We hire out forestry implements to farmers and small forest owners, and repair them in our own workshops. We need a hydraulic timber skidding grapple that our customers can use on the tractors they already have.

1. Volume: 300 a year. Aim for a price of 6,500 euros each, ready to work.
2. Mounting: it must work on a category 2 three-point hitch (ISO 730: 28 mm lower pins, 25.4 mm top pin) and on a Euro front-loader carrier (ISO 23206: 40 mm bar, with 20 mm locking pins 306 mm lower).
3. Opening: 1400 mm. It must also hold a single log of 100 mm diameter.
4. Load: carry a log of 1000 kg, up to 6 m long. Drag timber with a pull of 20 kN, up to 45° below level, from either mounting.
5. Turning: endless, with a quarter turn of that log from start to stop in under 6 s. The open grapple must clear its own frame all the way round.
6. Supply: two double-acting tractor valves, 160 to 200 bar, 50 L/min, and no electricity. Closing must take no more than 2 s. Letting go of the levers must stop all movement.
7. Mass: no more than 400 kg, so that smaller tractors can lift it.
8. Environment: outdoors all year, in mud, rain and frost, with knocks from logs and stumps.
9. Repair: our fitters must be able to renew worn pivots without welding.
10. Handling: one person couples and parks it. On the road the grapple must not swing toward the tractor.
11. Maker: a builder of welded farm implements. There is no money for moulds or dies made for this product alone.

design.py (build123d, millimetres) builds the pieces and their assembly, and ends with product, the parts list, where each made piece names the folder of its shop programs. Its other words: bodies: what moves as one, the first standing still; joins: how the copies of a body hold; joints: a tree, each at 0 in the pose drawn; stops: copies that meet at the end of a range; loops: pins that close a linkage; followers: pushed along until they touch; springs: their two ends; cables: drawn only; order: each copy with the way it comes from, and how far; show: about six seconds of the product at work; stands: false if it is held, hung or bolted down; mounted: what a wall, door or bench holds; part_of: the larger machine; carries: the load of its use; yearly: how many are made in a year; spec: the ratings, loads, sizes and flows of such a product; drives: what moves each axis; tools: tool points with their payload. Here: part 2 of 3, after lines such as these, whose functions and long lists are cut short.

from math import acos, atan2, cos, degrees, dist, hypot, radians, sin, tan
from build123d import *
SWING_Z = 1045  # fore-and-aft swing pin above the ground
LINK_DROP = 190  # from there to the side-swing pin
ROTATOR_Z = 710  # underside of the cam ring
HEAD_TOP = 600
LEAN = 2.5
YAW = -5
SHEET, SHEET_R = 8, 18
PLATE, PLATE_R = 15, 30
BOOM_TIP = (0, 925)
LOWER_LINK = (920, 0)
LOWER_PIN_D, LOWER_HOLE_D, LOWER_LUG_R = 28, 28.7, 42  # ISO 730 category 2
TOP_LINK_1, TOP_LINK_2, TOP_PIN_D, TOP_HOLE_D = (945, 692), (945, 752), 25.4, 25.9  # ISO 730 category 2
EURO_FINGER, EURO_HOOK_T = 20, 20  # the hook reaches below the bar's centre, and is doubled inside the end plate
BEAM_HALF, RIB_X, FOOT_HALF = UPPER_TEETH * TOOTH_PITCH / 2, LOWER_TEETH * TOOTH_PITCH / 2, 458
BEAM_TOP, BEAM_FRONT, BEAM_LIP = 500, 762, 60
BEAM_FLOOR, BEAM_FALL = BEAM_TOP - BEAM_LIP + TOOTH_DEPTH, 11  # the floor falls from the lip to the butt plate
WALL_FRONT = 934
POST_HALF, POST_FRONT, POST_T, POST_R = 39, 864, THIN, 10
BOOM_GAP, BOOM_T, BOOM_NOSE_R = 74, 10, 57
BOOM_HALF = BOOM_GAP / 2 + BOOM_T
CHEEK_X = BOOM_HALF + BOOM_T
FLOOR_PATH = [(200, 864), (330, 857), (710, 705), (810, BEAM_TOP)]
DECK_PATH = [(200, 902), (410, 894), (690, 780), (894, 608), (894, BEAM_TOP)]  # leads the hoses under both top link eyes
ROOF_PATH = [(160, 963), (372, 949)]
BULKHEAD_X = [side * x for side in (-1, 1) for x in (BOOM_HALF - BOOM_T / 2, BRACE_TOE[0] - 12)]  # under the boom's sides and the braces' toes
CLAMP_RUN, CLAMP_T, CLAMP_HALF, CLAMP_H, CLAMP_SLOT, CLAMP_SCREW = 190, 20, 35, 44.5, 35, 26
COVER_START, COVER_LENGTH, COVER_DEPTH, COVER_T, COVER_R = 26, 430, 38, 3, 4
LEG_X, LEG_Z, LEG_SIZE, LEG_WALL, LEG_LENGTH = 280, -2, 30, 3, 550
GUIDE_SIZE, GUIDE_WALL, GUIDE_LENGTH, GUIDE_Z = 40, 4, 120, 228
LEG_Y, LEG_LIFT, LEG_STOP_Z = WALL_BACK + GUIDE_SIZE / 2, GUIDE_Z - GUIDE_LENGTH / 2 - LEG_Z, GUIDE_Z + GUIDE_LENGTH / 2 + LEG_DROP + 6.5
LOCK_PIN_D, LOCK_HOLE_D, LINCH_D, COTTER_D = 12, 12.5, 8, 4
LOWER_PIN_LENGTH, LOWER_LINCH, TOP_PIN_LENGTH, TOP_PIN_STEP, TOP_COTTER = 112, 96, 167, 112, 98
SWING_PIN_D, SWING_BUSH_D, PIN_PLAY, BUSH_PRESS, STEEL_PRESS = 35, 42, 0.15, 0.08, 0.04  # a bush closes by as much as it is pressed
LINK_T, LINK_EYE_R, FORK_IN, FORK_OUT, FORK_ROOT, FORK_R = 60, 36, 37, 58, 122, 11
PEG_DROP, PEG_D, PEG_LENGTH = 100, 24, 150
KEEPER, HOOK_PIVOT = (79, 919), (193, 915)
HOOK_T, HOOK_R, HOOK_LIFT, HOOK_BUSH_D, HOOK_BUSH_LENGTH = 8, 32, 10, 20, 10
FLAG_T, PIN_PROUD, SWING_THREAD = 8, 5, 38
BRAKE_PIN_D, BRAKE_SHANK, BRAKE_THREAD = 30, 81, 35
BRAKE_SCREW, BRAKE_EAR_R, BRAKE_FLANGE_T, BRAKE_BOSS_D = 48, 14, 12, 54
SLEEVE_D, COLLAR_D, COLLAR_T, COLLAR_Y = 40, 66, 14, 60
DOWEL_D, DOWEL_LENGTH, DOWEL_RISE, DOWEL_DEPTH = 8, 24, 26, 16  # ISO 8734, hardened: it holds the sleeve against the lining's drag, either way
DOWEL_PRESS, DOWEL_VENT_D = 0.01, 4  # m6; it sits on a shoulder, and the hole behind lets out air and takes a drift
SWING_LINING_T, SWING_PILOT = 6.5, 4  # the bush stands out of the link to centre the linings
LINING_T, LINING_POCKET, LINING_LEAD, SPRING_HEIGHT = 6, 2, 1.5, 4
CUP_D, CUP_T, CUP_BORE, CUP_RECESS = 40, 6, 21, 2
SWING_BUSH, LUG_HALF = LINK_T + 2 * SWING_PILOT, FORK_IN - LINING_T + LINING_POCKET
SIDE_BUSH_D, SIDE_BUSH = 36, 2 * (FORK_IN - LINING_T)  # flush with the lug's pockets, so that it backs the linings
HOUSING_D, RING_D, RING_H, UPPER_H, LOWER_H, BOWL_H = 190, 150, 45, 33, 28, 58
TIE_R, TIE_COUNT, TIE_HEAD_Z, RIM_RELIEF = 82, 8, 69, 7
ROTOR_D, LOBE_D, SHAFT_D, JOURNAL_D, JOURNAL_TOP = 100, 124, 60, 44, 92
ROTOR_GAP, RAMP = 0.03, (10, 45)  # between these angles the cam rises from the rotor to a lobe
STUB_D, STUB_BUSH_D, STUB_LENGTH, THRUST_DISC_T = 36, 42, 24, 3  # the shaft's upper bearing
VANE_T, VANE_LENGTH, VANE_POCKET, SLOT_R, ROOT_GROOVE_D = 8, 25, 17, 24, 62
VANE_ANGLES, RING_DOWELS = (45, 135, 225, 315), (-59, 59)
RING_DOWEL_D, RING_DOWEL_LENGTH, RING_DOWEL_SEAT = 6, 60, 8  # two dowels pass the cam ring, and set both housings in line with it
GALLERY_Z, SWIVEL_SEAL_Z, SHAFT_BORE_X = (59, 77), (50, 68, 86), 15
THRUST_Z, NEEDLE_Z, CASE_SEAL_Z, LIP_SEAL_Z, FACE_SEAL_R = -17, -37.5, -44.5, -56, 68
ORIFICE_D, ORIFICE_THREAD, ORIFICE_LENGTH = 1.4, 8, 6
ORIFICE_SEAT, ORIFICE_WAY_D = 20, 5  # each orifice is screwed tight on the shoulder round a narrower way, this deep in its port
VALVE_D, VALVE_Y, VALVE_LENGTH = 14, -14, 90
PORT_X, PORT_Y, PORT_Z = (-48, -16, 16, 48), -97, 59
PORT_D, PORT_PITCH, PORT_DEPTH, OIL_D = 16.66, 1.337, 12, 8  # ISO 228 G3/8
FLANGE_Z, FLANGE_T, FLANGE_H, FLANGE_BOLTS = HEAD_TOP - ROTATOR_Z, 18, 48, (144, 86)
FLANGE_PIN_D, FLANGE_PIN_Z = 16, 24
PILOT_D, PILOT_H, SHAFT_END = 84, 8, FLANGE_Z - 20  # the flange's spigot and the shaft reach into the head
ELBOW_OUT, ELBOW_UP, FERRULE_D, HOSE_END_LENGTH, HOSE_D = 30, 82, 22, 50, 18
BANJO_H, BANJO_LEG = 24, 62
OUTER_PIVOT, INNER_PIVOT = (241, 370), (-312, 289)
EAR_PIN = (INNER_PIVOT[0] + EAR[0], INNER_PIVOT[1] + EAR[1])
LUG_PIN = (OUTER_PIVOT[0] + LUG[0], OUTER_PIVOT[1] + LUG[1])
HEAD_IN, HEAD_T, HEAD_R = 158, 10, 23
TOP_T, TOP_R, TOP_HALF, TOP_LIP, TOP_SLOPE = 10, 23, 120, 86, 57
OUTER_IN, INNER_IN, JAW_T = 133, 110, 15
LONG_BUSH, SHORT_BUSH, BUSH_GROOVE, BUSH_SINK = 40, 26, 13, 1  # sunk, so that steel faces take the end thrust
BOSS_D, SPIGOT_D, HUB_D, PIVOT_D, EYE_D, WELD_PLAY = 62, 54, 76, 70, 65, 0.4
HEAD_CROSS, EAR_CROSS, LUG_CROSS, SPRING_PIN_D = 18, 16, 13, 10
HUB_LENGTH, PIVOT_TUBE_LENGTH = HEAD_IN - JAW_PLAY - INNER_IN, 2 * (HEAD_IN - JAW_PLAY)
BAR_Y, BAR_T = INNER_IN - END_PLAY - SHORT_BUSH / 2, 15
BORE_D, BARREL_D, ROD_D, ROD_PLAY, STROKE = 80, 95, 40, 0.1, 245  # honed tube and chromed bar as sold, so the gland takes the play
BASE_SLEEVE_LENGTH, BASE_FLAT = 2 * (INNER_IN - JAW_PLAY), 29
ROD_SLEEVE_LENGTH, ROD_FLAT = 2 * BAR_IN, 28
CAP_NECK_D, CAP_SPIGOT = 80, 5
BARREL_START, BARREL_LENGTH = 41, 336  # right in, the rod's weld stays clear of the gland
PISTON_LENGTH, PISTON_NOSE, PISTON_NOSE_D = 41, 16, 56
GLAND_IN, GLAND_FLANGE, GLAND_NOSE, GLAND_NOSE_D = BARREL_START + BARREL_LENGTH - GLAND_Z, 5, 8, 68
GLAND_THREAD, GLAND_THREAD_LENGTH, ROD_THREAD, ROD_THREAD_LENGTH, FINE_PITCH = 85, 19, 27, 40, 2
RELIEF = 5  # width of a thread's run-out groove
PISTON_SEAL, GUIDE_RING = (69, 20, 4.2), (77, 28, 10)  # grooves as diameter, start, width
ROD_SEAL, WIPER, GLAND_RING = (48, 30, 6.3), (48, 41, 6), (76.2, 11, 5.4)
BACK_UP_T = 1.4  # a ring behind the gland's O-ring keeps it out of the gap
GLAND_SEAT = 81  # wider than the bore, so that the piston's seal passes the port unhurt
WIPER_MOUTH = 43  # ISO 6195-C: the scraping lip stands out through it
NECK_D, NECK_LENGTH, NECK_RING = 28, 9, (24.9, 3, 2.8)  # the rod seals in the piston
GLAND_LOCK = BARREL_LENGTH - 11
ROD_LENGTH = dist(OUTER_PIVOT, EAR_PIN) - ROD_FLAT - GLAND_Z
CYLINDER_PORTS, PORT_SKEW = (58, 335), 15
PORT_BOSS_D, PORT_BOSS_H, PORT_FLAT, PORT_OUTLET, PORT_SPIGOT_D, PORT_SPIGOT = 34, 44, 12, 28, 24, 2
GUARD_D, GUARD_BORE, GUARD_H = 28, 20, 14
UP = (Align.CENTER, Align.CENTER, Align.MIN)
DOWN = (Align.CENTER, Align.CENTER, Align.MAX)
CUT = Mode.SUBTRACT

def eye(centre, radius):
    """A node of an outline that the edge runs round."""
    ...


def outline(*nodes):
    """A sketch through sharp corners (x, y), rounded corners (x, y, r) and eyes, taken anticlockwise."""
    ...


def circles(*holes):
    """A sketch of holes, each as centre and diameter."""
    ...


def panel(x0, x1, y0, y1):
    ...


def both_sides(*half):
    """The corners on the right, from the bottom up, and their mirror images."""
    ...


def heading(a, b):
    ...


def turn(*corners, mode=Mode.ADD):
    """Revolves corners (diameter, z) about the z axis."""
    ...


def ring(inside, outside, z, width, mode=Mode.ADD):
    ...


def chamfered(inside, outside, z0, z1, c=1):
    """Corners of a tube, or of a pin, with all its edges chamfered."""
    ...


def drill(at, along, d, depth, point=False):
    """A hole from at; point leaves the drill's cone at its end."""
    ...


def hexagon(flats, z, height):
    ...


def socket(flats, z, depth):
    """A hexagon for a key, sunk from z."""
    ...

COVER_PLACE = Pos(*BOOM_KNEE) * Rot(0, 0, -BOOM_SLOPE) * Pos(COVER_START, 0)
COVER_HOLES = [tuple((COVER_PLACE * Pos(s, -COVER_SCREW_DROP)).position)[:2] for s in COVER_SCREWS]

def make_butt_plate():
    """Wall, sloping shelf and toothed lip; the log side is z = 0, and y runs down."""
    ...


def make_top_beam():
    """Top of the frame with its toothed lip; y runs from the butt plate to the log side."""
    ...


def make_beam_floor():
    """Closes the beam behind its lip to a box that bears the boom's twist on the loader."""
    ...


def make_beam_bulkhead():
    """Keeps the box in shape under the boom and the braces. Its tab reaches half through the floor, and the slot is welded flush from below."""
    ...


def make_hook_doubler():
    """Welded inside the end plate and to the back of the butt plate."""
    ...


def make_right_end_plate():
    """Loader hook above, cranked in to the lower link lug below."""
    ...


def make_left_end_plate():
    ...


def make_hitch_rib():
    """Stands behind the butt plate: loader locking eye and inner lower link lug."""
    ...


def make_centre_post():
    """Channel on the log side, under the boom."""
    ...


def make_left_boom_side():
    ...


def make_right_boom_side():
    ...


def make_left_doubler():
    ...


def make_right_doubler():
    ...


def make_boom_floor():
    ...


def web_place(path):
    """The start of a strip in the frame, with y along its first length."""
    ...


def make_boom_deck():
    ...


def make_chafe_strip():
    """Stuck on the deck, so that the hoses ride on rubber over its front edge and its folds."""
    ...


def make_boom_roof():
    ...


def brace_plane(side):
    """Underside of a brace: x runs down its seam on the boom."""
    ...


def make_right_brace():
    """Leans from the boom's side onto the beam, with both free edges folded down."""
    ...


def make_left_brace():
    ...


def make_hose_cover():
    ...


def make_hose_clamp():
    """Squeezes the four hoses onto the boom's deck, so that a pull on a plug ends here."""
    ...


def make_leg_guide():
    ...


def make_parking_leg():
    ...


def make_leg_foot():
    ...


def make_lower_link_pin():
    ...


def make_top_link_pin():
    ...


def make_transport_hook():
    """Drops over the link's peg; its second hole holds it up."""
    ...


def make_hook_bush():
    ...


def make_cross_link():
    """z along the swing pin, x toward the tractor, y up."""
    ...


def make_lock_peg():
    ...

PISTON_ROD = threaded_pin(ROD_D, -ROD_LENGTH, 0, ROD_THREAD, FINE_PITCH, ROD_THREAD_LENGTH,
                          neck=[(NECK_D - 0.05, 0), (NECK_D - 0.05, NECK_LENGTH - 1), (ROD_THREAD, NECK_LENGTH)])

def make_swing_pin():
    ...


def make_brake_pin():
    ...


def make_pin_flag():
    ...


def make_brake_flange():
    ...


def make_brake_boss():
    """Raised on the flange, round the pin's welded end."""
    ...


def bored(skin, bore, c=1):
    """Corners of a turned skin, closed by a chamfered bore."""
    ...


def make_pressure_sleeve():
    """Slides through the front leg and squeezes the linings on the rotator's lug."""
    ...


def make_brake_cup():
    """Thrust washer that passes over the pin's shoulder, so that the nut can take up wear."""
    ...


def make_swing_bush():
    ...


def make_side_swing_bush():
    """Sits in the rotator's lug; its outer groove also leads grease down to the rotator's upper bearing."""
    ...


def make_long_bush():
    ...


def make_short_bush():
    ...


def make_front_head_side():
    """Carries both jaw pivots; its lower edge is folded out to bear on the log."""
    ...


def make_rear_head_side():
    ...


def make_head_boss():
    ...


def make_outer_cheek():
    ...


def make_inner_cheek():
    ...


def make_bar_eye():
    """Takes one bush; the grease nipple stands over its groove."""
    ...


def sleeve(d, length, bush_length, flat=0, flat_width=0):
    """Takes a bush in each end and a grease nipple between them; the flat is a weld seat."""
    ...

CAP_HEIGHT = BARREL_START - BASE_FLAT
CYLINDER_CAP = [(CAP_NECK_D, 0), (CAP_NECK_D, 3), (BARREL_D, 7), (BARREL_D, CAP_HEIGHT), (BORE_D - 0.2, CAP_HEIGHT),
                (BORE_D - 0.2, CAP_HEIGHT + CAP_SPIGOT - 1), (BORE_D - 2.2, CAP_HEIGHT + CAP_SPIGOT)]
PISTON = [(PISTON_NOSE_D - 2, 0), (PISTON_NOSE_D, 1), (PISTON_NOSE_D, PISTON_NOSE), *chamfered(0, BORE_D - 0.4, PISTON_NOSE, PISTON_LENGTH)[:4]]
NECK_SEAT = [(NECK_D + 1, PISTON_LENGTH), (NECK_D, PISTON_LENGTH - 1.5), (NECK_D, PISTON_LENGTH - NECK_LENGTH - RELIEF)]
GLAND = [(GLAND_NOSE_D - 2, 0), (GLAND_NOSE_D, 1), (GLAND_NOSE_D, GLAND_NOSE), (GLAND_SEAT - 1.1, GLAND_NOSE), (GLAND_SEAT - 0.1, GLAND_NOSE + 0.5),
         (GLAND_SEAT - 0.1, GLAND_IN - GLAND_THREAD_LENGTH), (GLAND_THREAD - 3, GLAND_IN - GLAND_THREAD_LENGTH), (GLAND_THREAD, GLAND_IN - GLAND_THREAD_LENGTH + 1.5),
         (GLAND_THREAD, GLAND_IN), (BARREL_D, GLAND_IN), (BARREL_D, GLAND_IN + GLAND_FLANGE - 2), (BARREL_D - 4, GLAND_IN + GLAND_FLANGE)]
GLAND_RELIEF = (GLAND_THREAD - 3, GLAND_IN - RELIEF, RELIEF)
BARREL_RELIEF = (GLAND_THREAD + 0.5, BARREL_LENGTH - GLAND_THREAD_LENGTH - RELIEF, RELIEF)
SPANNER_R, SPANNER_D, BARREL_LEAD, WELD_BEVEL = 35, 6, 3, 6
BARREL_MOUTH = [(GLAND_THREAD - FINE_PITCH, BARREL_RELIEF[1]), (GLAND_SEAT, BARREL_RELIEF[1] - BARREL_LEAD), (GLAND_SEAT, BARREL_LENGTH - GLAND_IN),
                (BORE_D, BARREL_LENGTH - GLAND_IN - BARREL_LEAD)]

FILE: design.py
def make_base_sleeve():
    """Short bushes bring the cylinder's force close to the main pin's supports."""
    return sleeve(EYE_D, BASE_SLEEVE_LENGTH, SHORT_BUSH, BASE_FLAT, CAP_NECK_D + 2)


def make_rod_sleeve():
    return sleeve(EYE_D, ROD_SLEEVE_LENGTH, LONG_BUSH, ROD_FLAT, ROD_D + 2)


def make_cylinder_cap():
    with BuildPart() as piece:
        turn((0, 0), *CYLINDER_CAP, (0, CAP_HEIGHT + CAP_SPIGOT))
    return piece.part


def make_barrel():
    relief_d, relief_z, _ = BARREL_RELIEF
    with BuildPart() as piece:
        turn((BORE_D, 0), (BARREL_D - 2 * WELD_BEVEL, 0), (BARREL_D, WELD_BEVEL), (BARREL_D, BARREL_LENGTH), (GLAND_THREAD, BARREL_LENGTH), (GLAND_THREAD, relief_z),
             *BARREL_MOUTH)
        ring(BORE_D, relief_d, relief_z, RELIEF, CUT)
        drill((0, 0, GLAND_LOCK), (1, 0, 0), 5, BARREL_D)
        for z in CYLINDER_PORTS:
            drill((BARREL_D / 2, 0, z - BARREL_START), (-1, 0, 0), PORT_SPIGOT_D, PORT_SPIGOT)
            drill((BARREL_D / 2, 0, z - BARREL_START), (-1, 0, 0), OIL_D, 12)
    return piece.part


# The foot stands in a spot face of the barrel, and is bevelled for its weld
PORT_BOSS = [(PORT_SPIGOT_D - 1.2, -PORT_SPIGOT), (PORT_SPIGOT_D - 0.2, 0.5 - PORT_SPIGOT), (PORT_SPIGOT_D - 0.2, 0), (PORT_BOSS_D, (PORT_BOSS_D - PORT_SPIGOT_D) / 2),
             (PORT_BOSS_D, PORT_BOSS_H - 2), (PORT_BOSS_D - 4, PORT_BOSS_H)]


def make_port_boss():
    with BuildPart() as piece:
        turn((0, PORT_BOSS[0][1]), *PORT_BOSS, (0, PORT_BOSS_H))
        extrude(Plane.XZ * panel(PORT_FLAT, PORT_BOSS_D, PORT_OUTLET - 14, PORT_BOSS_H), PORT_BOSS_D, both=True, mode=CUT)
        drill((0, 0, -PORT_SPIGOT), (0, 0, 1), OIL_D, PORT_SPIGOT + PORT_OUTLET, point=True)
        drill((PORT_FLAT, 0, PORT_OUTLET), (-1, 0, 0), PORT_D, PORT_DEPTH + 2)
        drill((PORT_FLAT, 0, PORT_OUTLET), (-1, 0, 0), 15.25, PORT_DEPTH + 6, point=True)
    return piece.part


def make_nipple_guard():
    with BuildPart() as piece:
        turn(*chamfered(GUARD_BORE, GUARD_D, 0, GUARD_H, 0.5))
    return piece.part


def make_piston_rod():
    d, z, width = NECK_RING
    with BuildPart() as piece:
        turn((0, -ROD_LENGTH), *PISTON_ROD, (0, ROD_THREAD_LENGTH))
        ring(d, ROD_D, z, width, CUT)
    return piece.part


def make_piston():
    with BuildPart() as piece:
        turn((ROD_THREAD, 0), *PISTON, *NECK_SEAT, (ROD_THREAD, NECK_SEAT[-1][1]))
        for d, z, width in (PISTON_SEAL, GUIDE_RING):
            ring(d, BORE_D, z, width, CUT)
        drill((0, 0, PISTON_NOSE / 2), (1, 0, 0), 6, PISTON_NOSE_D)
    return piece.part


def make_gland():
    with BuildPart() as piece:
        turn(*bored(GLAND, ROD_D + ROD_PLAY, 0.5))
        for d, z, width in (GLAND_RING, GLAND_RELIEF):
            ring(d, BARREL_D, z, width, CUT)
        for d, z, width in (ROD_SEAL, WIPER):
            ring(ROD_D, d, z, width, CUT)
        drill((0, 0, WIPER[1]), (0, 0, 1), WIPER_MOUTH, GLAND_IN)
        for side in (-1, 1):
            drill((0, side * SPANNER_R, GLAND_IN + GLAND_FLANGE), (0, 0, -1), SPANNER_D, SPANNER_D, point=True)
    return piece.part


# Rotator: a bought vane motor with a two-way swivel in its shaft

PIN_HEIGHT = SWING_Z - LINK_DROP - ROTATOR_Z
LUG_R, LUG_STEP, LUG_BAND = 38, 4, 44  # a band stands proud round the middle of the lug
TIE_PLACES = [Rot(0, 0, (k + 0.5) * 360 / TIE_COUNT) * Pos(TIE_R, 0) for k in range(TIE_COUNT)]
KIDNEY, KIDNEY_R, KIDNEY_WIDTH = (PORT_X[3], 22), 54, 8  # where oil enters and leaves each lobe
STUB_TOP, VANE_TIP = JOURNAL_TOP + STUB_LENGTH, LOBE_D / 2


def oil_way(a, b):
    drill(a, Vector(b) - Vector(a), OIL_D - 1, dist(a, b))


def kidney(x, y, face, z):
    """A port from the level z to a housing's face, where it opens along the whole ramp of the cam."""
    drill((x, y, face), (0, 0, z - face), OIL_D + 1, abs(z - face) + 5)
    round_end = degrees(KIDNEY_WIDTH / 2 / KIDNEY_R)
    ends = [Vector(KIDNEY_R, 0).rotate(Axis.Z, angle) for angle in (RAMP[0] + round_end, sum(RAMP) / 2, RAMP[1] - round_end)]
    with BuildSketch(Plane.XY.offset(face)) as sketch:
        SlotArc(Edge.make_three_point_arc(*[(p.X * x / abs(x), p.Y * y / abs(y)) for p in ends]), KIDNEY_WIDTH)
    extrude(sketch.sketch, 3, both=True, mode=CUT)


def cross_over(side, z, face):
    """A cored half ring that joins two opposite chambers of the motor."""
    start = Vector(side * KIDNEY[0], -KIDNEY[1], z)
    revolve(Plane(origin=start, z_dir=(-start.Y, start.X, 0)) * panel(-3, 3, -3, 3), Axis((0, 0, 0), (0, 0, side)), 180, mode=CUT)
    for end in (1, -1):
        kidney(end * start.X, end * start.Y, face, z)


def make_rotator_upper_housing():
    """Lug, swivel bore, four ports and the hoop that guards them."""
    top = RING_H + UPPER_H
    with BuildPart() as piece:
        extrude(outline(*both_sides((112, -183, 88), (90, -10))), 2 * top)
        extrude(outline(*both_sides((92, -165, 70), (72, -10))), 2 * top, mode=CUT)
        extrude(Plane.YZ * outline((-190, top + 5), (-120, top - 5, 80), (-55, RING_H + 2, 60), (0, RING_H + 2), (0, top - 1), (-60, top - 1, 60), (-120, top + 11, 80), (-190, top + 20)),
                HOUSING_D, both=True, mode=Mode.INTERSECT)
        turn((0, RING_H), (HOUSING_D, RING_H, 3), (HOUSING_D, top, 4), (0, top))
        extrude(Plane.XY.offset(RING_H) * outline(*both_sides((63, PORT_Y, 3), (63, -50))), UPPER_H - 3)
        for step_in, half in ((0, LUG_BAND / 2), (LUG_STEP, LUG_HALF)):
            foot, shin = 64 - 2 * step_in, 48 - 2 * step_in
            extrude(Plane.XZ * outline((-foot, top - 1), (foot, top - 1), (shin, top + 12, 20), eye((0, PIN_HEIGHT), LUG_R - step_in), (-shin, top + 12, 20)), half, both=True)
        for side in (-1, 1):
            drill((0, side * LUG_HALF, PIN_HEIGHT), (0, -side, 0), LINK_T + 0.3, LINING_POCKET)
        extrude(Plane.XZ * circles(((0, PIN_HEIGHT), SIDE_BUSH_D)), LUG_HALF, both=True, mode=CUT)
        drill((0, 0, PIN_HEIGHT), (1, 0, 0), 6, 2 * LUG_R)
        drill((LUG_R - 2, 0, PIN_HEIGHT), (1, 0, 0), 16, LUG_R)
        drill((0, 0, RING_H), (0, 0, 1), JOURNAL_D, JOURNAL_TOP - RING_H)
        drill((0, 0, RING_H), (0, 0, 1), STUB_BUSH_D, STUB_TOP + THRUST_DISC_T - RING_H)
        drill((0, 0, RING_H), (0, 0, 1), 3, PIN_HEIGHT - RING_H)  # greases and vents the upper bearing
        for z in SWIVEL_SEAL_Z:
            ring(JOURNAL_D - 1, JOURNAL_D + 7, z - 2, 4, CUT)
        for z, x in zip(GALLERY_Z, PORT_X[1:3]):
            ring(JOURNAL_D - 1, JOURNAL_D + 8, z - 4, 8, CUT)
            oil_way((x, PORT_Y, PORT_Z), (x, -55, PORT_Z))
            oil_way((x, -62, PORT_Z + 1), (x / 2, -18, z + 1))
        for x in (PORT_X[0], PORT_X[3]):
            drill((x, PORT_Y, PORT_Z), (0, 1, 0), ORIFICE_WAY_D, -KIDNEY[1] - PORT_Y)
            drill((x, PORT_Y, PORT_Z), (0, 1, 0), ORIFICE_THREAD, ORIFICE_SEAT)
        kidney(PORT_X[0], -KIDNEY[1], RING_H, PORT_Z)
        cross_over(1, PORT_Z, RING_H)
        # the valve's bore joins both sides of the motor; its shuttle feeds the vanes' roots
        oil_way((PORT_X[0], -KIDNEY[1], PORT_Z), (PORT_X[0], VALVE_Y, PORT_Z))
        drill((PORT_X[0], VALVE_Y, PORT_Z), (0, 1, 0), VALVE_D, HOUSING_D)
        drill((PORT_X[0], 0, PORT_Z), (4, 0, -3), 4, 28)
        for x in PORT_X:
            drill((x, PORT_Y, PORT_Z), (0, 1, 0), PORT_D, PORT_DEPTH + 2)
        for x in RING_DOWELS:
            drill((x, 0, RING_H), (0, 0, 1), RING_DOWEL_D, RING_DOWEL_SEAT)
        for place in TIE_PLACES:
            drill(place.position, (0, 0, 1), 13, top)
            drill(place.position + (0, 0, TIE_HEAD_Z), (0, 0, 1), 19, UPPER_H)
    return piece.part


def make_rotator_cam_ring():
    """Each lobe is round for a whole pitch of the vanes; between the lobes the ring seals on the rotor."""
    with BuildPart() as piece:
        with BuildSketch():
            with BuildLine():
                land = CenterArc((0, 0), ROTOR_D / 2 + ROTOR_GAP, 0, RAMP[0])
                lobe = CenterArc((0, 0), LOBE_D / 2, RAMP[1], 90 - RAMP[1])
                Spline(land @ 1, lobe @ 0, tangents=(land % 1, lobe % 0))
                mirror(about=Plane.YZ)
                mirror(about=Plane.XZ)
            bore = make_face(mode=Mode.PRIVATE)
            Circle(RING_D / 2)
            add(bore, mode=CUT)
        extrude(amount=RING_H)
        for z in (0, RING_H - 2.4):
            ring(2 * FACE_SEAL_R - 4, 2 * FACE_SEAL_R + 4, z, 2.4, CUT)
        for x in RING_DOWELS:
            drill((x, 0, 0), (0, 0, 1), RING_DOWEL_D, RING_H)
    return piece.part


def make_rotator_lower_housing():
    with BuildPart() as piece:
        turn((85, 0), (85, THRUST_Z), (68, THRUST_Z), (68, NEEDLE_Z), (SHAFT_D + 0.2, NEEDLE_Z), (SHAFT_D + 0.2, LIP_SEAL_Z + 8), (75, LIP_SEAL_Z + 8), (75, -BOWL_H),
             (120, -BOWL_H, 14), (138, -LOWER_H, 5), (HOUSING_D, -LOWER_H, 6), (HOUSING_D, 0, 3))
        for k in range(TIE_COUNT):  # the rim is relieved between the tie bolts
            relief = Plane.YZ.offset(RING_D / 2 + 1) * outline(*both_sides((13, -RIM_RELIEF, 6), (22, 1)))
            extrude(Rot(0, 0, k * 360 / TIE_COUNT) * relief, (HOUSING_D - RING_D) / 2, mode=CUT)
        ring(SHAFT_D, SHAFT_D + 7, CASE_SEAL_Z, 4, CUT)
        cross_over(-1, -15, 0)
        for x in RING_DOWELS:
            drill((x, 0, 0), (0, 0, -1), RING_DOWEL_D, RING_DOWEL_SEAT)
        for place in TIE_PLACES:
            drill(place.position, (0, 0, -1), 12, LOWER_H)
    return piece.part


def make_rotator_shaft():
    """Output shaft, slotted rotor and swivel journal in one."""
    with BuildPart() as piece:
        turn((0, SHAFT_END), (SHAFT_D - 2, SHAFT_END), (SHAFT_D, SHAFT_END + 1), (SHAFT_D, 0), (84, 0), (84, ROTOR_GAP), (ROTOR_D, ROTOR_GAP), (ROTOR_D, RING_H - ROTOR_GAP),
             (JOURNAL_D - 0.2, RING_H - ROTOR_GAP), (JOURNAL_D - 0.2, JOURNAL_TOP - 2), (JOURNAL_D - 2, JOURNAL_TOP - 1), (STUB_D - 0.05, JOURNAL_TOP - 1),
             (STUB_D - 0.05, STUB_TOP - 1), (STUB_D - 2, STUB_TOP), (0, STUB_TOP))
        ring(JOURNAL_D + 1, ROOT_GROOVE_D, RING_H - 3, 3, CUT)  # brings the working pressure under every vane
        for angle in VANE_ANGLES:
            extrude(Rot(0, 0, angle - YAW) * panel(SLOT_R, ROTOR_D, -VANE_T / 2 - 0.04, VANE_T / 2 + 0.04), RING_H, mode=CUT)
        for side, z in zip((-1, 1), GALLERY_Z):
            oil_way((side * SHAFT_BORE_X, 0, SHAFT_END), (side * SHAFT_BORE_X, 0, z + 4))
            drill((side * SHAFT_BORE_X, 0, z), (side, 0, 0), OIL_D - 2, JOURNAL_D)
            drill((side * SHAFT_BORE_X, 0, SHAFT_END), (0, 0, 1), PORT_D, PORT_DEPTH + 2)
        extrude(Plane.XZ * circles(((0, FLANGE_Z + FLANGE_PIN_Z), FLANGE_PIN_D)), SHAFT_D, both=True, mode=CUT)
    return piece.part


def make_rotator_flange():
    with BuildPart() as piece:
        with BuildSketch():
            RectangleRounded(184, 120, 18)
        extrude(amount=FLANGE_T)
        extrude(Plane.XZ * outline(*both_sides((56, FLANGE_T), (40, FLANGE_H, 10))), 58, both=True)
        extrude(Plane.XZ * outline(*both_sides((88, FLANGE_T), (78, FLANGE_T + 8, 6))), 20, both=True)
        with BuildSketch():
            Circle(SHAFT_D / 2)
            with GridLocations(*FLANGE_BOLTS, 2, 2):
                Circle(17 / 2)
        extrude(amount=FLANGE_H, mode=CUT)
        turn((SHAFT_D, -PILOT_H), (PILOT_D - 2.4, -PILOT_H), (PILOT_D - 0.4, 1 - PILOT_H), (PILOT_D - 0.4, 0), (SHAFT_D, 0))
        extrude(Plane.XZ * circles(((0, FLANGE_PIN_Z), FLANGE_PIN_D)), SHAFT_D, both=True, mode=CUT)
    return piece.part


def make_rotator_flange_pin():
    with BuildPart() as piece:
        turn(*chamfered(0, FLANGE_PIN_D + STEEL_PRESS, -54, 54))
    return piece.part


def make_rotator_vane():
    """Its tip lies at the origin and points along x."""
    with BuildPart() as piece:
        extrude(outline((-VANE_LENGTH, VANE_T / 2), (-VANE_LENGTH, -VANE_T / 2), eye((-VANE_T / 2, 0), VANE_T / 2)), RING_H / 2 - ROTOR_GAP, both=True)
        drill((-VANE_LENGTH, 0, 0), (1, 0, 0), 6, VANE_POCKET)
    return piece.part


VANE_SEAT = VANE_TIP - VANE_LENGTH + VANE_POCKET


def make_rotator_valve():
    """Cartridge across the motor's two lines: a relief for either way, set to 220 bar, and a shuttle. Its inside is left out"""
    with BuildPart() as piece:
        turn(*chamfered(0, VALVE_D, 0, VALVE_LENGTH, 0.5))
        for y, width in ((-3, 6), (KIDNEY[1] - 6, 24)):
            ring(VALVE_D - 5, VALVE_D + 1, y - VALVE_Y, width, CUT)
        socket(6, VALVE_LENGTH, 6)
    return piece.part


def make_orifice():
    """One in each motor port: together they pass 9 L/min at 200 bar."""
    with BuildPart() as piece:
        turn(*chamfered(ORIFICE_D, ORIFICE_THREAD, -ORIFICE_LENGTH, 0, 0.5))
        socket(4, 0, ORIFICE_LENGTH / 2)
    return piece.part


def plain_ring(inside, outside, width):
    with BuildPart() as piece:
        ring(inside, outside, 0, width)
    return piece.part


def o_ring(bore, cord):
    with BuildPart() as piece:
        Torus((bore + cord) / 2, cord / 2)
    return piece.part


def make_vane_spring():
    return plain_ring(4.1, 5.5, VANE_SEAT - SLOT_R)


def make_thrust_bearing():
    """51112: two washers and the ring of balls between them."""
    with BuildPart() as piece:
        turn((62, 0), (85, 0), (85, 5), (78, 5), (78, 12), (84, 12), (84, 17), (SHAFT_D, 17), (SHAFT_D, 12), (67, 12), (67, 5), (62, 5))
    return piece.part


def make_needle_bearing():
    return plain_ring(SHAFT_D, 68 + STEEL_PRESS, 20)


def make_journal_bush():
    """With the needle bearing it takes the tilting moment, so that the swivel's lands run clear."""
    return plain_ring(STUB_D, STUB_BUSH_D + STEEL_PRESS, STUB_LENGTH)


def make_thrust_disc():
    """Takes the upward push when the grapple is set on a log."""
    return plain_ring(6, STUB_BUSH_D - 0.2, THRUST_DISC_T)


def make_case_seal():
    """Holds the working pressure, in a closed groove."""
    return plain_ring(SHAFT_D - 1, SHAFT_D + 7, 4)


def make_shaft_seal():
    """Only keeps dirt out."""
    return plain_ring(SHAFT_D, 75, 8)


def make_swivel_seal():
    return plain_ring(JOURNAL_D - 1.2, JOURNAL_D + 7, 4)


def make_housing_o_ring():
    return o_ring(2 * FACE_SEAL_R - 3, 3)


# Bought seals, linings and fittings


def make_piston_seal():
    return plain_ring(PISTON_SEAL[0], BORE_D + 1.6, PISTON_SEAL[2])


def make_guide_ring():
    with BuildPart() as piece:
        ring(GUIDE_RING[0], BORE_D - 0.08, 0, GUIDE_RING[2])
        extrude(panel(0, BORE_D, -1, 1), GUIDE_RING[2], mode=CUT)
    return piece.part


def make_rod_seal():
    return plain_ring(ROD_D - 1.4, ROD_SEAL[0], ROD_SEAL[2])


def make_wiper():
    return plain_ring(ROD_D - 1, WIPER[0], WIPER[2])


def make_gland_o_ring():
    return o_ring(76, 3)


def make_back_up_ring():
    with BuildPart() as piece:
        ring(GLAND_RING[0], GLAND_SEAT, 0, BACK_UP_T)
        extrude(panel(0, GLAND_SEAT, -0.25, 0.25), BACK_UP_T, mode=CUT)
    return piece.part


def make_piston_o_ring():
    return o_ring(24.5, 2)


def lining(inside, outside, t):
    """Bonded at z = 0; its bevel leads it into the fork."""
    with BuildPart() as piece:
        turn((inside, 0), (outside, 0), (outside, t - LINING_LEAD), (outside - 4 * LINING_LEAD, t), (inside, t))
    return piece.part


def make_swing_lining():
    """Enters the boom with 0.5 to spare on each side; the swing nut then draws the cheeks onto it."""
    return lining(SWING_BUSH_D + 0.3, 70, SWING_LINING_T)


def make_brake_lining():
    return lining(BRAKE_PIN_D + 0.5, LINK_T, LINING_T)


def make_disc_spring():
    """DIN 2093, 60 x 30.5 x 3: 4.7 high when free."""
    with BuildPart() as piece:
        turn((30.5, 0), (33, 0), (60, SPRING_HEIGHT - 3), (60, SPRING_HEIGHT), (57.5, SPRING_HEIGHT), (30.5, 3))
    return piece.part


def make_hose_elbow():
    """Swivel elbow, G3/8, with the hose's crimped ferrule along x."""
    with BuildPart() as piece:
        Cylinder(PORT_D / 2, PORT_DEPTH - 1, align=DOWN)
        hexagon(22, 0, 10)
        turn((0, 10), (17, 10), (17, ELBOW_OUT - 12), (22, ELBOW_OUT - 10), (22, ELBOW_OUT + 11, 6), (0, ELBOW_OUT + 11))
        leg = Plane(origin=(0, 0, ELBOW_OUT), x_dir=(0, 1, 0), z_dir=(1, 0, 0))
        extrude(leg * circles(((0, 0), 15)), ELBOW_UP)
        with BuildSketch(leg.offset(20)):
            RegularPolygon(11, 6, major_radius=False)
        extrude(amount=16)
        extrude(leg.offset(ELBOW_UP) * circles(((0, 0), FERRULE_D)), -40)
        drill((0, 0, -PORT_DEPTH), (0, 0, 1), OIL_D + 1, PORT_DEPTH + ELBOW_OUT + 5)
        drill(leg.origin, (1, 0, 0), OIL_D, ELBOW_UP)
    return piece.part


def make_hose_banjo():
    """Eye on a G3/8 hollow screw, which a key tightens from below; the hose's crimped ferrule lies along x."""
    with BuildPart() as piece:
        turn((0, 1 - PORT_DEPTH), (PORT_D, 1 - PORT_DEPTH), (PORT_D, 0), (23, 0), (26, 3), (26, BANJO_H - 3), (23, BANJO_H), (23, BANJO_H + 8, 1), (0, BANJO_H + 8))
        leg = Plane(origin=(0, 0, BANJO_H / 2), x_dir=(0, 1, 0), z_dir=(1, 0, 0))
        extrude(leg * circles(((0, 0), 15)), BANJO_LEG)
        extrude(leg.offset(BANJO_LEG) * circles(((0, 0), FERRULE_D)), -40)
        socket(10, BANJO_H + 8, 7)
        drill((0, 0, -PORT_DEPTH), (0, 0, 1), OIL_D + 1, PORT_DEPTH + BANJO_H / 2 + 5)
        drill(leg.origin, (1, 0, 0), OIL_D, BANJO_LEG)
    return piece.part


def make_hose_end():
    with BuildPart() as piece:
        turn((0, 1 - PORT_DEPTH), (PORT_D, 1 - PORT_DEPTH), (PORT_D, 14), (FERRULE_D, 15), (FERRULE_D, HOSE_END_LENGTH), (0, HOSE_END_LENGTH))
        hexagon(22, 0, 10)
        drill((0, 0, -PORT_DEPTH), (0, 0, 1), OIL_D, PORT_DEPTH + HOSE_END_LENGTH)
    return piece.part


PLUG_SHOULDER, PLUG_NOSE, PLUG_D = 82, 24, 20.5  # ISO 7241-A, half inch


def make_coupler_plug():
    with BuildPart() as piece:
        turn((0, 0), (FERRULE_D, 0), (FERRULE_D, 36), (16, 37), (16, 60), (PLUG_D, 60), (PLUG_D, PLUG_SHOULDER + PLUG_NOSE - 2), (17, PLUG_SHOULDER + PLUG_NOSE), (0, PLUG_SHOULDER + PLUG_NOSE))
        hexagon(22, 41, 15)
        hexagon(27, PLUG_SHOULDER - 20, 20)
        ring(17.5, 22, PLUG_SHOULDER + 6, 4, CUT)
        drill((0, 0, 0), (0, 0, 1), OIL_D, PLUG_SHOULDER)  # the nose holds a poppet that the tractor's socket opens
    return piece.part


def make_dust_cap():
    """Pushed on the plug's nose, with its tether."""
    with BuildPart() as piece:
        with Locations(Pos(31, 0, 4) * Rot(90, 0, 0)):
            Torus(21, 1.5)
        Cylinder(17, 40, align=DOWN, mode=CUT)
        turn((0, 0), (29, 0), (31, PLUG_NOSE), (40, PLUG_NOSE + 2), (40, PLUG_NOSE + 7, 2), (0, PLUG_NOSE + 7))
        drill((0, 0, 0), (0, 0, 1), PLUG_D - 0.6, PLUG_NOSE)
    return piece.part


# The hoses' loop over the boom's tip, from the swing pin
LOOP = [(0, 80, 24), (0, 25, 63), (-5, -40, 110), (-12, -108, 148), (-14, -178, 157), (-10, -236, 124), (-3, -259, 62), (0, -243, 0)]
TAIL = [(0, 925, 626), (9, 960, 605), (45, 1011, 585), (115, 1040, 581), (180, 1028, 578)]
# The two hoses in the head, from the rotator's shaft to the cylinder's base and to its gland
SHORT_HOSES = [[(-38, -122, 553), (-96, -138, 506), (-121, -98, 458), (-88, -36, 430), (-25, -10, 430), (53, -22, 435)],
               [(34, 117, 557), (81, 141, 523), (118, 115, 477), (115, 73, 446), (75, 33, 430), (29, 21, 435)]]
CABLE_TIE_AT, CABLE_TIE_T, CABLE_TIE_WIDTH = 0.88, 1.5, 5  # near the tail wrap's end
WRAP_D, WRAP_T, WRAP_PITCH, WRAP_BAND = 47, 1.5, 34, 29


def spiral_wrap(points, aside):
    """aside: a way that the hoses never run."""
    path, steps = Edge.make_spline([Vector(p) for p in points]), 12
    turns = int((path.length - WRAP_BAND) / WRAP_PITCH)

    def rail(lap, radius, ahead):
        """One turn of one corner of the band."""
        def at(k):
            s = ((lap + k / steps) * WRAP_PITCH + ahead + 1) / path.length
            across = Vector(aside).cross(path % s).normalized()
            return path @ s + across.rotate(Axis((0, 0, 0), path % s), 360 * k / steps) * radius
        return Edge.make_spline([at(k) for k in range(steps + 1)], [(at(k + 0.01) - at(k - 0.01)) * 50 for k in (0, steps)], parameters=list(range(steps + 1)), scale=False)

    corners = [(WRAP_D / 2, 0), (WRAP_D / 2, WRAP_BAND), (WRAP_D / 2 - WRAP_T, WRAP_BAND), (WRAP_D / 2 - WRAP_T, 0)]
    laps = [[rail(lap, *corner) for corner in corners] for lap in range(turns)]
    faces = [Face.make_surface_from_curves(a, b) for rails in laps for a, b in zip(rails, rails[1:] + rails)]
    for end in (0, 1):
        a, b, c, d = [r @ end for r in laps[-end]]
        faces.append(Face.make_surface_from_curves(Edge.make_line(a, b), Edge.make_line(d, c)))
    with BuildPart() as piece:
        add(Solid(Shell(faces)).fix())
    return piece.part


def make_loop_wrap():
    return spiral_wrap(LOOP, (1, 0, 0))


def make_tail_wrap():
    return spiral_wrap(TAIL, (0, 0, 1))


def make_cable_tie():
    with BuildPart() as piece:
        ring(WRAP_D + 0.1, WRAP_D + 2 * CABLE_TIE_T, -CABLE_TIE_WIDTH / 2, CABLE_TIE_WIDTH)
        with Locations((WRAP_D / 2 + CABLE_TIE_T + 2, 0)):
            Box(5, 8, CABLE_TIE_WIDTH + 3)
    return piece.part


# Standard parts

FLATS = {8: 13, 10: 16, 12: 18, 16: 24, 20: 30, 24: 36}
BOLT_HEAD = {8: 5.3, 10: 6.4, 12: 7.5, 16: 10}
NUT = {8: (6.8, 9.2), 16: (14.8, 19.6), 20: (18, 24), 24: (21.5, 28.7)}
WASHER = {8: (8.7, 13.5, 2.5), 10: (10.7, 21, 2.5), 12: (13, 25.4, 3.4), 16: (17, 30, 3), 24: (25, 44, 4)}  # M8 to M12: wedge-lock pairs

def hex_head(d, height):
    flats = FLATS[d]
    hexagon(flats, 0, height)
    turn((0, 0), (flats, 0), (1.2 * flats, 0.08 * flats), (1.2 * flats, height - 0.08 * flats), (flats, height), (0, height), mode=Mode.INTERSECT)


def make_bolt(d, length):
    with BuildPart() as piece:
        hex_head(d, BOLT_HEAD[d])
        turn((0, -length), (d - 1.2, -length), (d, 0.6 - length), (d, 0), (0, 0))
    return piece.part


def make_cap_screw(d, length):
    with BuildPart() as piece:
        turn((0, -length), (d - 1.2, -length), (d, 0.6 - length), (d, 0), (FLATS[d], 0), (FLATS[d], 0.9 * d), (FLATS[d] - 0.2 * d, d), (0, d))
        socket(d - 2, d, 0.55 * d)
    return piece.part


def make_set_screw(d, length):
    with BuildPart() as piece:
        turn((0, -length), (d - 1.2, -length), (d, 0.6 - length), (d, 0), (0, 0))
        socket(d / 2, 0, d / 2)
    return piece.part


def make_locknut(d):
    metal, height = NUT[d]
    with BuildPart() as piece:
        hex_head(d, metal)
        turn((0, metal), (0.94 * FLATS[d], metal), (0.8 * FLATS[d], height), (0, height))
        drill((0, 0, 0), (0, 0, 1), d, height)
    return piece.part


def make_washer(d):
    return plain_ring(*WASHER[d])


def make_dowel(d, length):
    with BuildPart() as piece:
        turn(*chamfered(0, d, 0, length, d / 10))
    return piece.part


def make_spring_pin():
    with BuildPart() as piece:
        turn(*chamfered(6, SPRING_PIN_D, -30, 30, 0.5))
    return piece.part


def make_grease_nipple():
    with BuildPart() as piece:
        turn((0, -5), (6, -5), (6, 3), (4.5, 4), (4.5, 6), (6.5, 7.5), (6.5, 8.5), (4, 10.5), (0, 10.5))
        hexagon(7, 0, 3)
    return piece.part


LINCH_HINGE, LINCH_RING_R, LINCH_WIRE = 20, 18.5, 2.5
LINCH_SHUT = degrees(acos((LINCH_D + LINCH_WIRE) / (4 * LINCH_RING_R)))
LINCH_REACH = 2 * LINCH_RING_R * sin(radians(LINCH_SHUT)) - LINCH_HINGE - LINCH_WIRE / 2


def make_linch_pin():
    with BuildPart() as piece:
        turn((0, -27), (LINCH_D - 3, -27), (LINCH_D, -24), (LINCH_D, 15), (13, 15), (13, 25, 2), (0, 25))
    return piece.part


def make_linch_pin_ring():
    """Snaps down round the end of the hitch pin, until it lies on the linch pin's shank."""
    with BuildPart() as piece:
        with Locations(Pos(0, 0, LINCH_HINGE) * Rot(0, LINCH_SHUT, 0) * Pos(LINCH_RING_R, 0)):
            Torus(LINCH_RING_R, LINCH_WIRE / 2)
        Box(13, 13, 30, align=UP, mode=CUT)
    return piece.part


COTTER_LOOP_R, COTTER_BEND_R, COTTER_TIP, COTTER_FLARE = 11, 6, 25, 8
COTTER_WRAP, COTTER_SLOPE, COTTER_NIP = 45, 60, 0.2  # its hollow wraps the pin by this angle each way, and nips it


def make_spring_cotter():
    """The straight leg passes the top link pin along z; the other springs over the pin, and sits on it with its hollow."""
    waist, slope = 90 + COTTER_WRAP - COTTER_SLOPE, radians(COTTER_SLOPE)
    with BuildPart() as piece:
        with BuildLine() as wire:
            hollow = CenterArc((0, 0), (TOP_PIN_D + COTTER_D) / 2 - COTTER_NIP, -COTTER_WRAP, 2 * COTTER_WRAP)
            mouth = JernArc(hollow @ 0, -(hollow % 0), COTTER_BEND_R, waist)
            PolarLine(mouth @ 1, COTTER_FLARE, -COTTER_SLOPE)
            neck = JernArc(hollow @ 1, hollow % 1, COTTER_BEND_R, -waist)
            back = PolarLine(neck @ 1, (COTTER_LOOP_R * (1 + sin(slope)) - (neck @ 1).X) / cos(slope), COTTER_SLOPE)
            bow = JernArc(back @ 1, back % 1, COTTER_LOOP_R, 270 - COTTER_SLOPE)
            Line(bow @ 1, (0, -COTTER_TIP))
        with BuildSketch(Plane.XY.offset(-COTTER_TIP)):
            Circle(COTTER_D / 2)
        sweep(path=Plane.XZ * wire.wire())
    return piece.part


def make_lock_pin(grip):
    """Ball-lock pin with a pull ring."""
    with BuildPart() as piece:
        turn((0, -grip - 5), (LOCK_PIN_D - 3, -grip - 5), (LOCK_PIN_D, -grip - 3), (LOCK_PIN_D, 0), (22, 0), (22, 5), (15, 7), (15, 20, 2), (0, 20))
        with Locations(Pos(0, 0, 29) * Rot(90, 0, 0)):
            Torus(14, 1.5)
    return piece.part


# Where things sit


def put(origin, z, x=None):
    return (Plane(origin=origin, z_dir=z, x_dir=x) if x else Plane(origin=origin, z_dir=z)).location


def spot(place, *point):
    return list((place * Pos(*point)).position)


def way(place, *vector):
    return list((place * Pos(*vector)).position - place.position)


def in_frame(x, at=(0, 0), side=1, spin=0):
    """Across the frame at (y, z), with the piece's z toward that side."""
    return FRAME * put((x, *at), (side, 0, 0), (0, 1, 0)) * Rot(0, 0, side * spin)


def in_head(y, at=(0, 0), side=-1, spin=0):
    """Along the log at (x, z), with the piece's z toward that side."""
    return HEAD * put((at[0], y, at[1]), (0, side, 0), (1, 0, 0)) * Rot(0, 0, -side * spin)


def along_web(path):
    return FRAME * web_place(path)


def beyond(pivot, offset):
    return (pivot[0] + offset[0], pivot[1] + offset[1])


def on_rim(d, z=0):
    """On the outside of a round piece."""
    return put((d / 2, 0, z), (1, 0, 0))


def on_path(points, share):
    """On the curve through points, with z along it."""
    path = Edge.make_spline([Vector(p) for p in points])
    return put(path @ share, path % share, (path % share).cross(Vector(0, 0, 1)))


SIDES = (-1, 1)
FRAME = Pos(0, 0, SWING_Z) * Rot(-LEAN, 0, 0) * Pos(0, 0, -BOOM_TIP[1])
LINK = put((0, 0, SWING_Z), (1, 0, 0), (0, 1, 0))
BRAKE = put((0, 0, SWING_Z - LINK_DROP), (0, -1, 0), (1, 0, 0))
ROTATOR = Pos(0, 0, ROTATOR_Z)
HEAD = Rot(0, 0, YAW)
FLIP = Rot(180, 0, 0)
CYLINDER = HEAD * put((OUTER_PIVOT[0], 0, OUTER_PIVOT[1]), (-1, 0, 0), (0, 0, 1))
BASE_SLEEVE, ROD_SLEEVE = in_head(0, OUTER_PIVOT, -1, 90), in_head(0, EAR_PIN, 1, 90)
PIVOT_TUBE = in_head(0, INNER_PIVOT, -1, 200)
HUBS = [in_head(s * (INNER_IN + HUB_LENGTH), OUTER_PIVOT, -s, 45) for s in SIDES]
EYES = [in_head(s * BAR_Y + SHORT_BUSH / 2, at, -1, spin) for s in SIDES for at, spin in ((EAR_PIN, 180), (LUG_PIN, 60))]
VANES = [ROTATOR * Rot(0, 0, angle) * Pos(0, 0, RING_H / 2) for angle in VANE_ANGLES]
FLANGE_PLACES = [HEAD * Pos(i * FLANGE_BOLTS[0] / 2, k * FLANGE_BOLTS[1] / 2, HEAD_TOP) for i in SIDES for k in SIDES]
COVER_PLACES = [in_frame(s * (BOOM_HALF + COVER_T), at, s) for s in SIDES for at in COVER_HOLES]
LINCH_PLACES = [in_frame(s * (FOOT_HALF + PLATE - LOWER_LINCH), LOWER_LINK, s) * Rot(0, 90, 0) * Pos(0, 0, LINCH_REACH - LOWER_PIN_D / 2) for s in SIDES]
COTTER = FRAME * put((TOP_COTTER - BOOM_HALF, *TOP_LINK_1), (0, 0, 1), (0, 1, 0))
FRONT_DECK, UPPER_DECK, DECK = [along_web(DECK_PATH[k:]) * Pos(0, 0, SHEET) for k in (0, 1, 2)]
LEG_PINS = [FRAME * put((s * (LEG_X - GUIDE_SIZE / 2), LEG_Y, GUIDE_Z), (-s, 0, 0), (0, 0, 1)) for s in SIDES]
BRAKE_PLACES = [BRAKE * Pos(0, s * BRAKE_SCREW, -FORK_OUT - BRAKE_FLANGE_T) * FLIP for s in SIDES]
KEEPER_PLACES = [in_frame(-CHEEK_X - FLAG_T, KEEPER, -1), in_frame(CHEEK_X + HOOK_BUSH_LENGTH, HOOK_PIVOT)]
PORT_PLACES = [CYLINDER * put((BARREL_D / 2, 0, z), (1, 0, 0), (0, 0, -s)) * Rot(0, 0, PORT_SKEW) for s, z in zip(SIDES, CYLINDER_PORTS)]
HOSE_ENDS = [place * put((PORT_FLAT, 0, PORT_OUTLET), (1, 0, 0), (0, 1, 0)) for place in PORT_PLACES]
ELBOWS = [ROTATOR * put((x, PORT_Y, PORT_Z), (0, -1, 0), (-x / 400, 0, 1)) for x in PORT_X]
BANJOS = [ROTATOR * HEAD * put((s * SHAFT_BORE_X, 0, SHAFT_END), (0, 0, -1), (0, s, 0)) for s in SIDES]
PLUGS = [put((448, 655, 580), (-38, -98, -42)), put((506, 672, 570), (-22, -96, -58)),
         put((474, 688, 572), (-24, -100, -50)), put((512, 738, 615), (4, -112, -16))]

if __name__ == "__main__":
    hitch_rib, leg_guide, parking_leg, leg_foot = make_hitch_rib(), make_leg_guide(), make_parking_leg(), make_leg_foot()
    long_bush, short_bush, nipple, spring_pin, dust_cap = make_long_bush(), make_short_bush(), make_grease_nipple(), make_spring_pin(), make_dust_cap()
    outer_cheek, inner_cheek, head_boss, bar_eye, elbow = make_outer_cheek(), make_inner_cheek(), make_head_boss(), make_bar_eye(), make_hose_elbow()
    tie_bolt, plug = make_cap_screw(12, 90), make_coupler_plug()
    bar_middle = tuple((Vector(EAR_PIN) + Vector(LUG_PIN)) / 2)
    assembly = Compound(children=[
        FRAME * put((0, WALL_FRONT, 0), (0, 1, 0), (1, 0, 0)) * make_butt_plate(),  # Butt plate-1
        FRAME * Pos(0, WALL_FRONT, BEAM_TOP - SHEET) * Rot(0, 0, 180) * make_top_beam(),  # Top beam-1
        FRAME * Pos(0, BEAM_FRONT + SHEET, BEAM_FLOOR) * Rot(-BEAM_FALL, 0, 0) * make_beam_floor(),  # Beam floor-1
        *[in_frame(x - SHEET / 2) * make_beam_bulkhead() for x in BULKHEAD_X],  # Beam bulkhead
        in_frame(-BEAM_HALF) * make_left_end_plate(),  # Left end plate-1
        in_frame(BEAM_HALF) * make_right_end_plate(),  # Right end plate-1
        *[in_frame(x) * make_hook_doubler() for x in (-BEAM_HALF, BEAM_HALF - EURO_HOOK_T)],  # Hook doubler
        *[in_frame(x) * hitch_rib for x in (-RIB_X - PLATE, RIB_X)],  # Hitch rib
        FRAME * put((0, POST_FRONT, 0), (0, 1, 0), (0, 0, 1)) * make_centre_post(),  # Centre post-1
        in_frame(-BOOM_HALF) * make_left_boom_side(),  # Left boom side-1
        in_frame(BOOM_GAP / 2) * make_right_boom_side(),  # Right boom side-1
        in_frame(-CHEEK_X) * make_left_doubler(),  # Left doubler-1
        in_frame(BOOM_HALF) * make_right_doubler(),  # Right doubler-1
        along_web(FLOOR_PATH) * make_boom_floor(),  # Boom floor-1
        along_web(DECK_PATH) * make_boom_deck(),  # Boom deck-1
        along_web(DECK_PATH) * make_chafe_strip(),  # Chafe strip-1
        along_web(ROOF_PATH) * make_boom_roof(),  # Boom roof-1
        FRAME * brace_plane(-1).location * make_left_brace(),  # Left brace-1
        FRAME * brace_plane(1).location * make_right_brace(),  # Right brace-1
        FRAME * Plane.YZ.location * COVER_PLACE * Pos(0, COVER_R) * Rot(-90, 0, 0) * make_hose_cover(),  # Hose cover-1
        DECK * Pos(0, CLAMP_RUN + CLAMP_T / 2) * Rot(90, 0, 0) * make_hose_clamp(),  # Hose clamp-1
        *[DECK * Pos(s * CLAMP_SCREW, CLAMP_RUN, CLAMP_H) * make_washer(8) for s in SIDES],  # Clamp washer
        *[DECK * Pos(s * CLAMP_SCREW, CLAMP_RUN, CLAMP_H + WASHER[8][2]) * make_cap_screw(8, 55) for s in SIDES],  # Clamp screw
        *[place * make_washer(10) for place in COVER_PLACES],  # Cover washer
        *[place * Pos(0, 0, WASHER[10][2]) * make_bolt(10, 16) for place in COVER_PLACES],  # Cover screw
        *[FRAME * Pos(s * LEG_X, LEG_Y, GUIDE_Z) * leg_guide for s in SIDES],  # Leg guide
        *[FRAME * Pos(s * LEG_X, LEG_Y, LEG_Z) * parking_leg for s in SIDES],  # Parking leg
        *[FRAME * Pos(s * LEG_X, LEG_Y, LEG_Z - SHEET) * leg_foot for s in SIDES],  # Leg foot
        *[in_frame(s * (LEG_X - LEG_SIZE / 2), (LEG_Y, LEG_STOP_Z), -s) * make_bolt(8, 45) for s in SIDES],  # Leg stop bolt
        *[in_frame(s * (LEG_X + LEG_SIZE / 2), (LEG_Y, LEG_STOP_Z), s) * make_locknut(8) for s in SIDES],  # Leg stop nut
        *[place * make_lock_pin(GUIDE_SIZE) for place in LEG_PINS],  # Leg pin
        *[in_frame(s * (FOOT_HALF + PLATE), LOWER_LINK, -s) * make_lower_link_pin() for s in SIDES],  # Lower link pin
        in_frame(-BOOM_HALF, TOP_LINK_1, 1, 90) * make_top_link_pin(),  # Top link pin-1
        *[place * make_linch_pin() for place in LINCH_PLACES],  # Linch pin
        *[place * make_linch_pin_ring() for place in LINCH_PLACES],  # Linch pin ring
        COTTER * make_spring_cotter(),  # Spring cotter-1
        in_frame(0, BOOM_TIP) * make_swing_pin(),  # Swing pin-1
        in_frame(-CHEEK_X - FLAG_T, BOOM_TIP, 1, heading(BOOM_TIP, KEEPER)) * make_pin_flag(),  # Pin flag-1
        in_frame(CHEEK_X, BOOM_TIP) * make_washer(24),  # Swing washer-1
        in_frame(CHEEK_X + WASHER[24][2], BOOM_TIP) * make_locknut(24),  # Swing nut-1
        *[in_frame(s * LINK_T / 2, BOOM_TIP, s) * make_swing_lining() for s in SIDES],  # Swing lining
        *[place * make_washer(12) for place in KEEPER_PLACES],  # Cheek washer
        *[place * Pos(0, 0, WASHER[12][2]) * make_bolt(12, 30) for place in KEEPER_PLACES],  # Cheek screw
        in_frame(CHEEK_X, HOOK_PIVOT) * make_hook_bush(),  # Hook bush-1
        in_frame(CHEEK_X + 1) * make_transport_hook(),  # Transport hook-1
        in_frame(CHEEK_X + 1 + HOOK_T, KEEPER) * make_lock_pin(30),  # Hook pin-1
        LINK * make_cross_link(),  # Cross link-1
        LINK * Pos(0, -PEG_DROP) * make_lock_peg(),  # Lock peg-1
        LINK * Pos(0, 0, -SWING_BUSH / 2) * make_swing_bush(),  # Swing bush-1
        LINK * Rot(0, 0, 180) * on_rim(2 * LINK_EYE_R + 0.3) * nipple,  # Grease nipple-1
        BRAKE * make_brake_pin(),  # Brake pin-1
        BRAKE * Pos(0, 0, -FORK_OUT - BRAKE_FLANGE_T) * make_brake_flange(),  # Brake flange-1
        BRAKE * Pos(0, 0, -FORK_OUT - BRAKE_FLANGE_T - FLAG_T) * make_brake_boss(),  # Brake boss-1
        *[place * make_washer(10) for place in BRAKE_PLACES],  # Brake screw washer
        *[place * Pos(0, 0, WASHER[10][2]) * make_cap_screw(10, 30) for place in BRAKE_PLACES],  # Brake screw
        *[BRAKE * end * Pos(0, 0, FORK_IN - LINING_T) * make_brake_lining() for end in (FLIP, Pos())],  # Brake lining
        BRAKE * Pos(0, DOWEL_RISE, FORK_OUT - DOWEL_DEPTH) * make_dowel(DOWEL_D + DOWEL_PRESS, DOWEL_LENGTH),  # Brake dowel-1
        BRAKE * Pos(0, 0, COLLAR_Y) * make_pressure_sleeve(),  # Pressure sleeve-1
        *[BRAKE * Pos(0, 0, COLLAR_Y + COLLAR_T + SPRING_HEIGHT) * end * Pos(0, 0, -SPRING_HEIGHT) * make_disc_spring() for end in (Pos(), FLIP)],  # Disc spring
        BRAKE * Pos(0, 0, COLLAR_Y + COLLAR_T + 2 * SPRING_HEIGHT) * make_brake_cup(),  # Brake cup-1
        BRAKE * Pos(0, 0, COLLAR_Y + COLLAR_T + 2 * SPRING_HEIGHT + CUP_T) * make_locknut(20),  # Brake nut-1
        ROTATOR * make_rotator_upper_housing(),  # Rotator upper housing-1
        BRAKE * Pos(0, 0, -SIDE_BUSH / 2) * make_side_swing_bush(),  # Side swing bush-1
        ROTATOR * make_rotator_cam_ring(),  # Rotator cam ring-1
        ROTATOR * make_rotator_lower_housing(),  # Rotator lower housing-1
        *[ROTATOR * Pos(x, 0, -RING_DOWEL_SEAT) * make_dowel(RING_DOWEL_D, RING_DOWEL_LENGTH) for x in RING_DOWELS],  # Cam ring dowel
        *[ROTATOR * place * Pos(0, 0, TIE_HEAD_Z) * tie_bolt for place in TIE_PLACES],  # Tie bolt
        ROTATOR * Pos(0, 0, THRUST_Z) * make_thrust_bearing(),  # Thrust bearing-1
        ROTATOR * Pos(0, 0, NEEDLE_Z) * make_needle_bearing(),  # Needle bearing-1
        ROTATOR * Pos(0, 0, JOURNAL_TOP) * make_journal_bush(),  # Journal bush-1
        ROTATOR * Pos(0, 0, STUB_TOP) * make_thrust_disc(),  # Thrust disc-1
        ROTATOR * put((PORT_X[0], VALVE_Y, PORT_Z), (0, 1, 0)) * make_rotator_valve(),  # Rotator valve-1
        *[place * Pos(0, 0, ORIFICE_LENGTH - ORIFICE_SEAT) * make_orifice() for place in ELBOWS[::3]],  # Orifice
        ROTATOR * Pos(0, 0, CASE_SEAL_Z) * make_case_seal(),  # Case seal-1
        ROTATOR * Pos(0, 0, LIP_SEAL_Z) * make_shaft_seal(),  # Shaft seal-1
        *[ROTATOR * Pos(0, 0, z - 2) * make_swivel_seal() for z in SWIVEL_SEAL_Z],  # Swivel seal
        *[ROTATOR * Pos(0, 0, z) * make_housing_o_ring() for z in (1.2, RING_H - 1.2)],  # Housing O-ring
        ROTATOR * on_rim(2 * LUG_R - 4, PIN_HEIGHT) * nipple,  # Grease nipple-2
        ROTATOR * HEAD * make_rotator_shaft(),  # Rotator shaft-1
        *[place * Pos(VANE_TIP, 0) * make_rotator_vane() for place in VANES],  # Rotator vane
        *[place * on_rim(2 * SLOT_R) * make_vane_spring() for place in VANES],  # Vane spring
        HEAD * Pos(0, 0, HEAD_TOP) * make_rotator_flange(),  # Rotator flange-1
        in_head(0, (0, HEAD_TOP + FLANGE_PIN_Z)) * make_rotator_flange_pin(),  # Rotator flange pin-1
        *[place * elbow for place in ELBOWS],  # Hose elbow
        *[place * make_hose_banjo() for place in BANJOS],  # Hose banjo
        *[place * Pos(0, 0, -TOP_T - SHEET) * FLIP * make_bolt(16, 65) for place in FLANGE_PLACES],  # Flange bolt
        *[place * Pos(0, 0, FLANGE_T) * make_washer(16) for place in FLANGE_PLACES],  # Flange washer
        *[place * Pos(0, 0, FLANGE_T + WASHER[16][2]) * make_locknut(16) for place in FLANGE_PLACES],  # Flange nut
        in_head(-HEAD_IN) * make_front_head_side(),  # Front head side-1
        in_head(HEAD_IN) * make_rear_head_side(),  # Rear head side-1
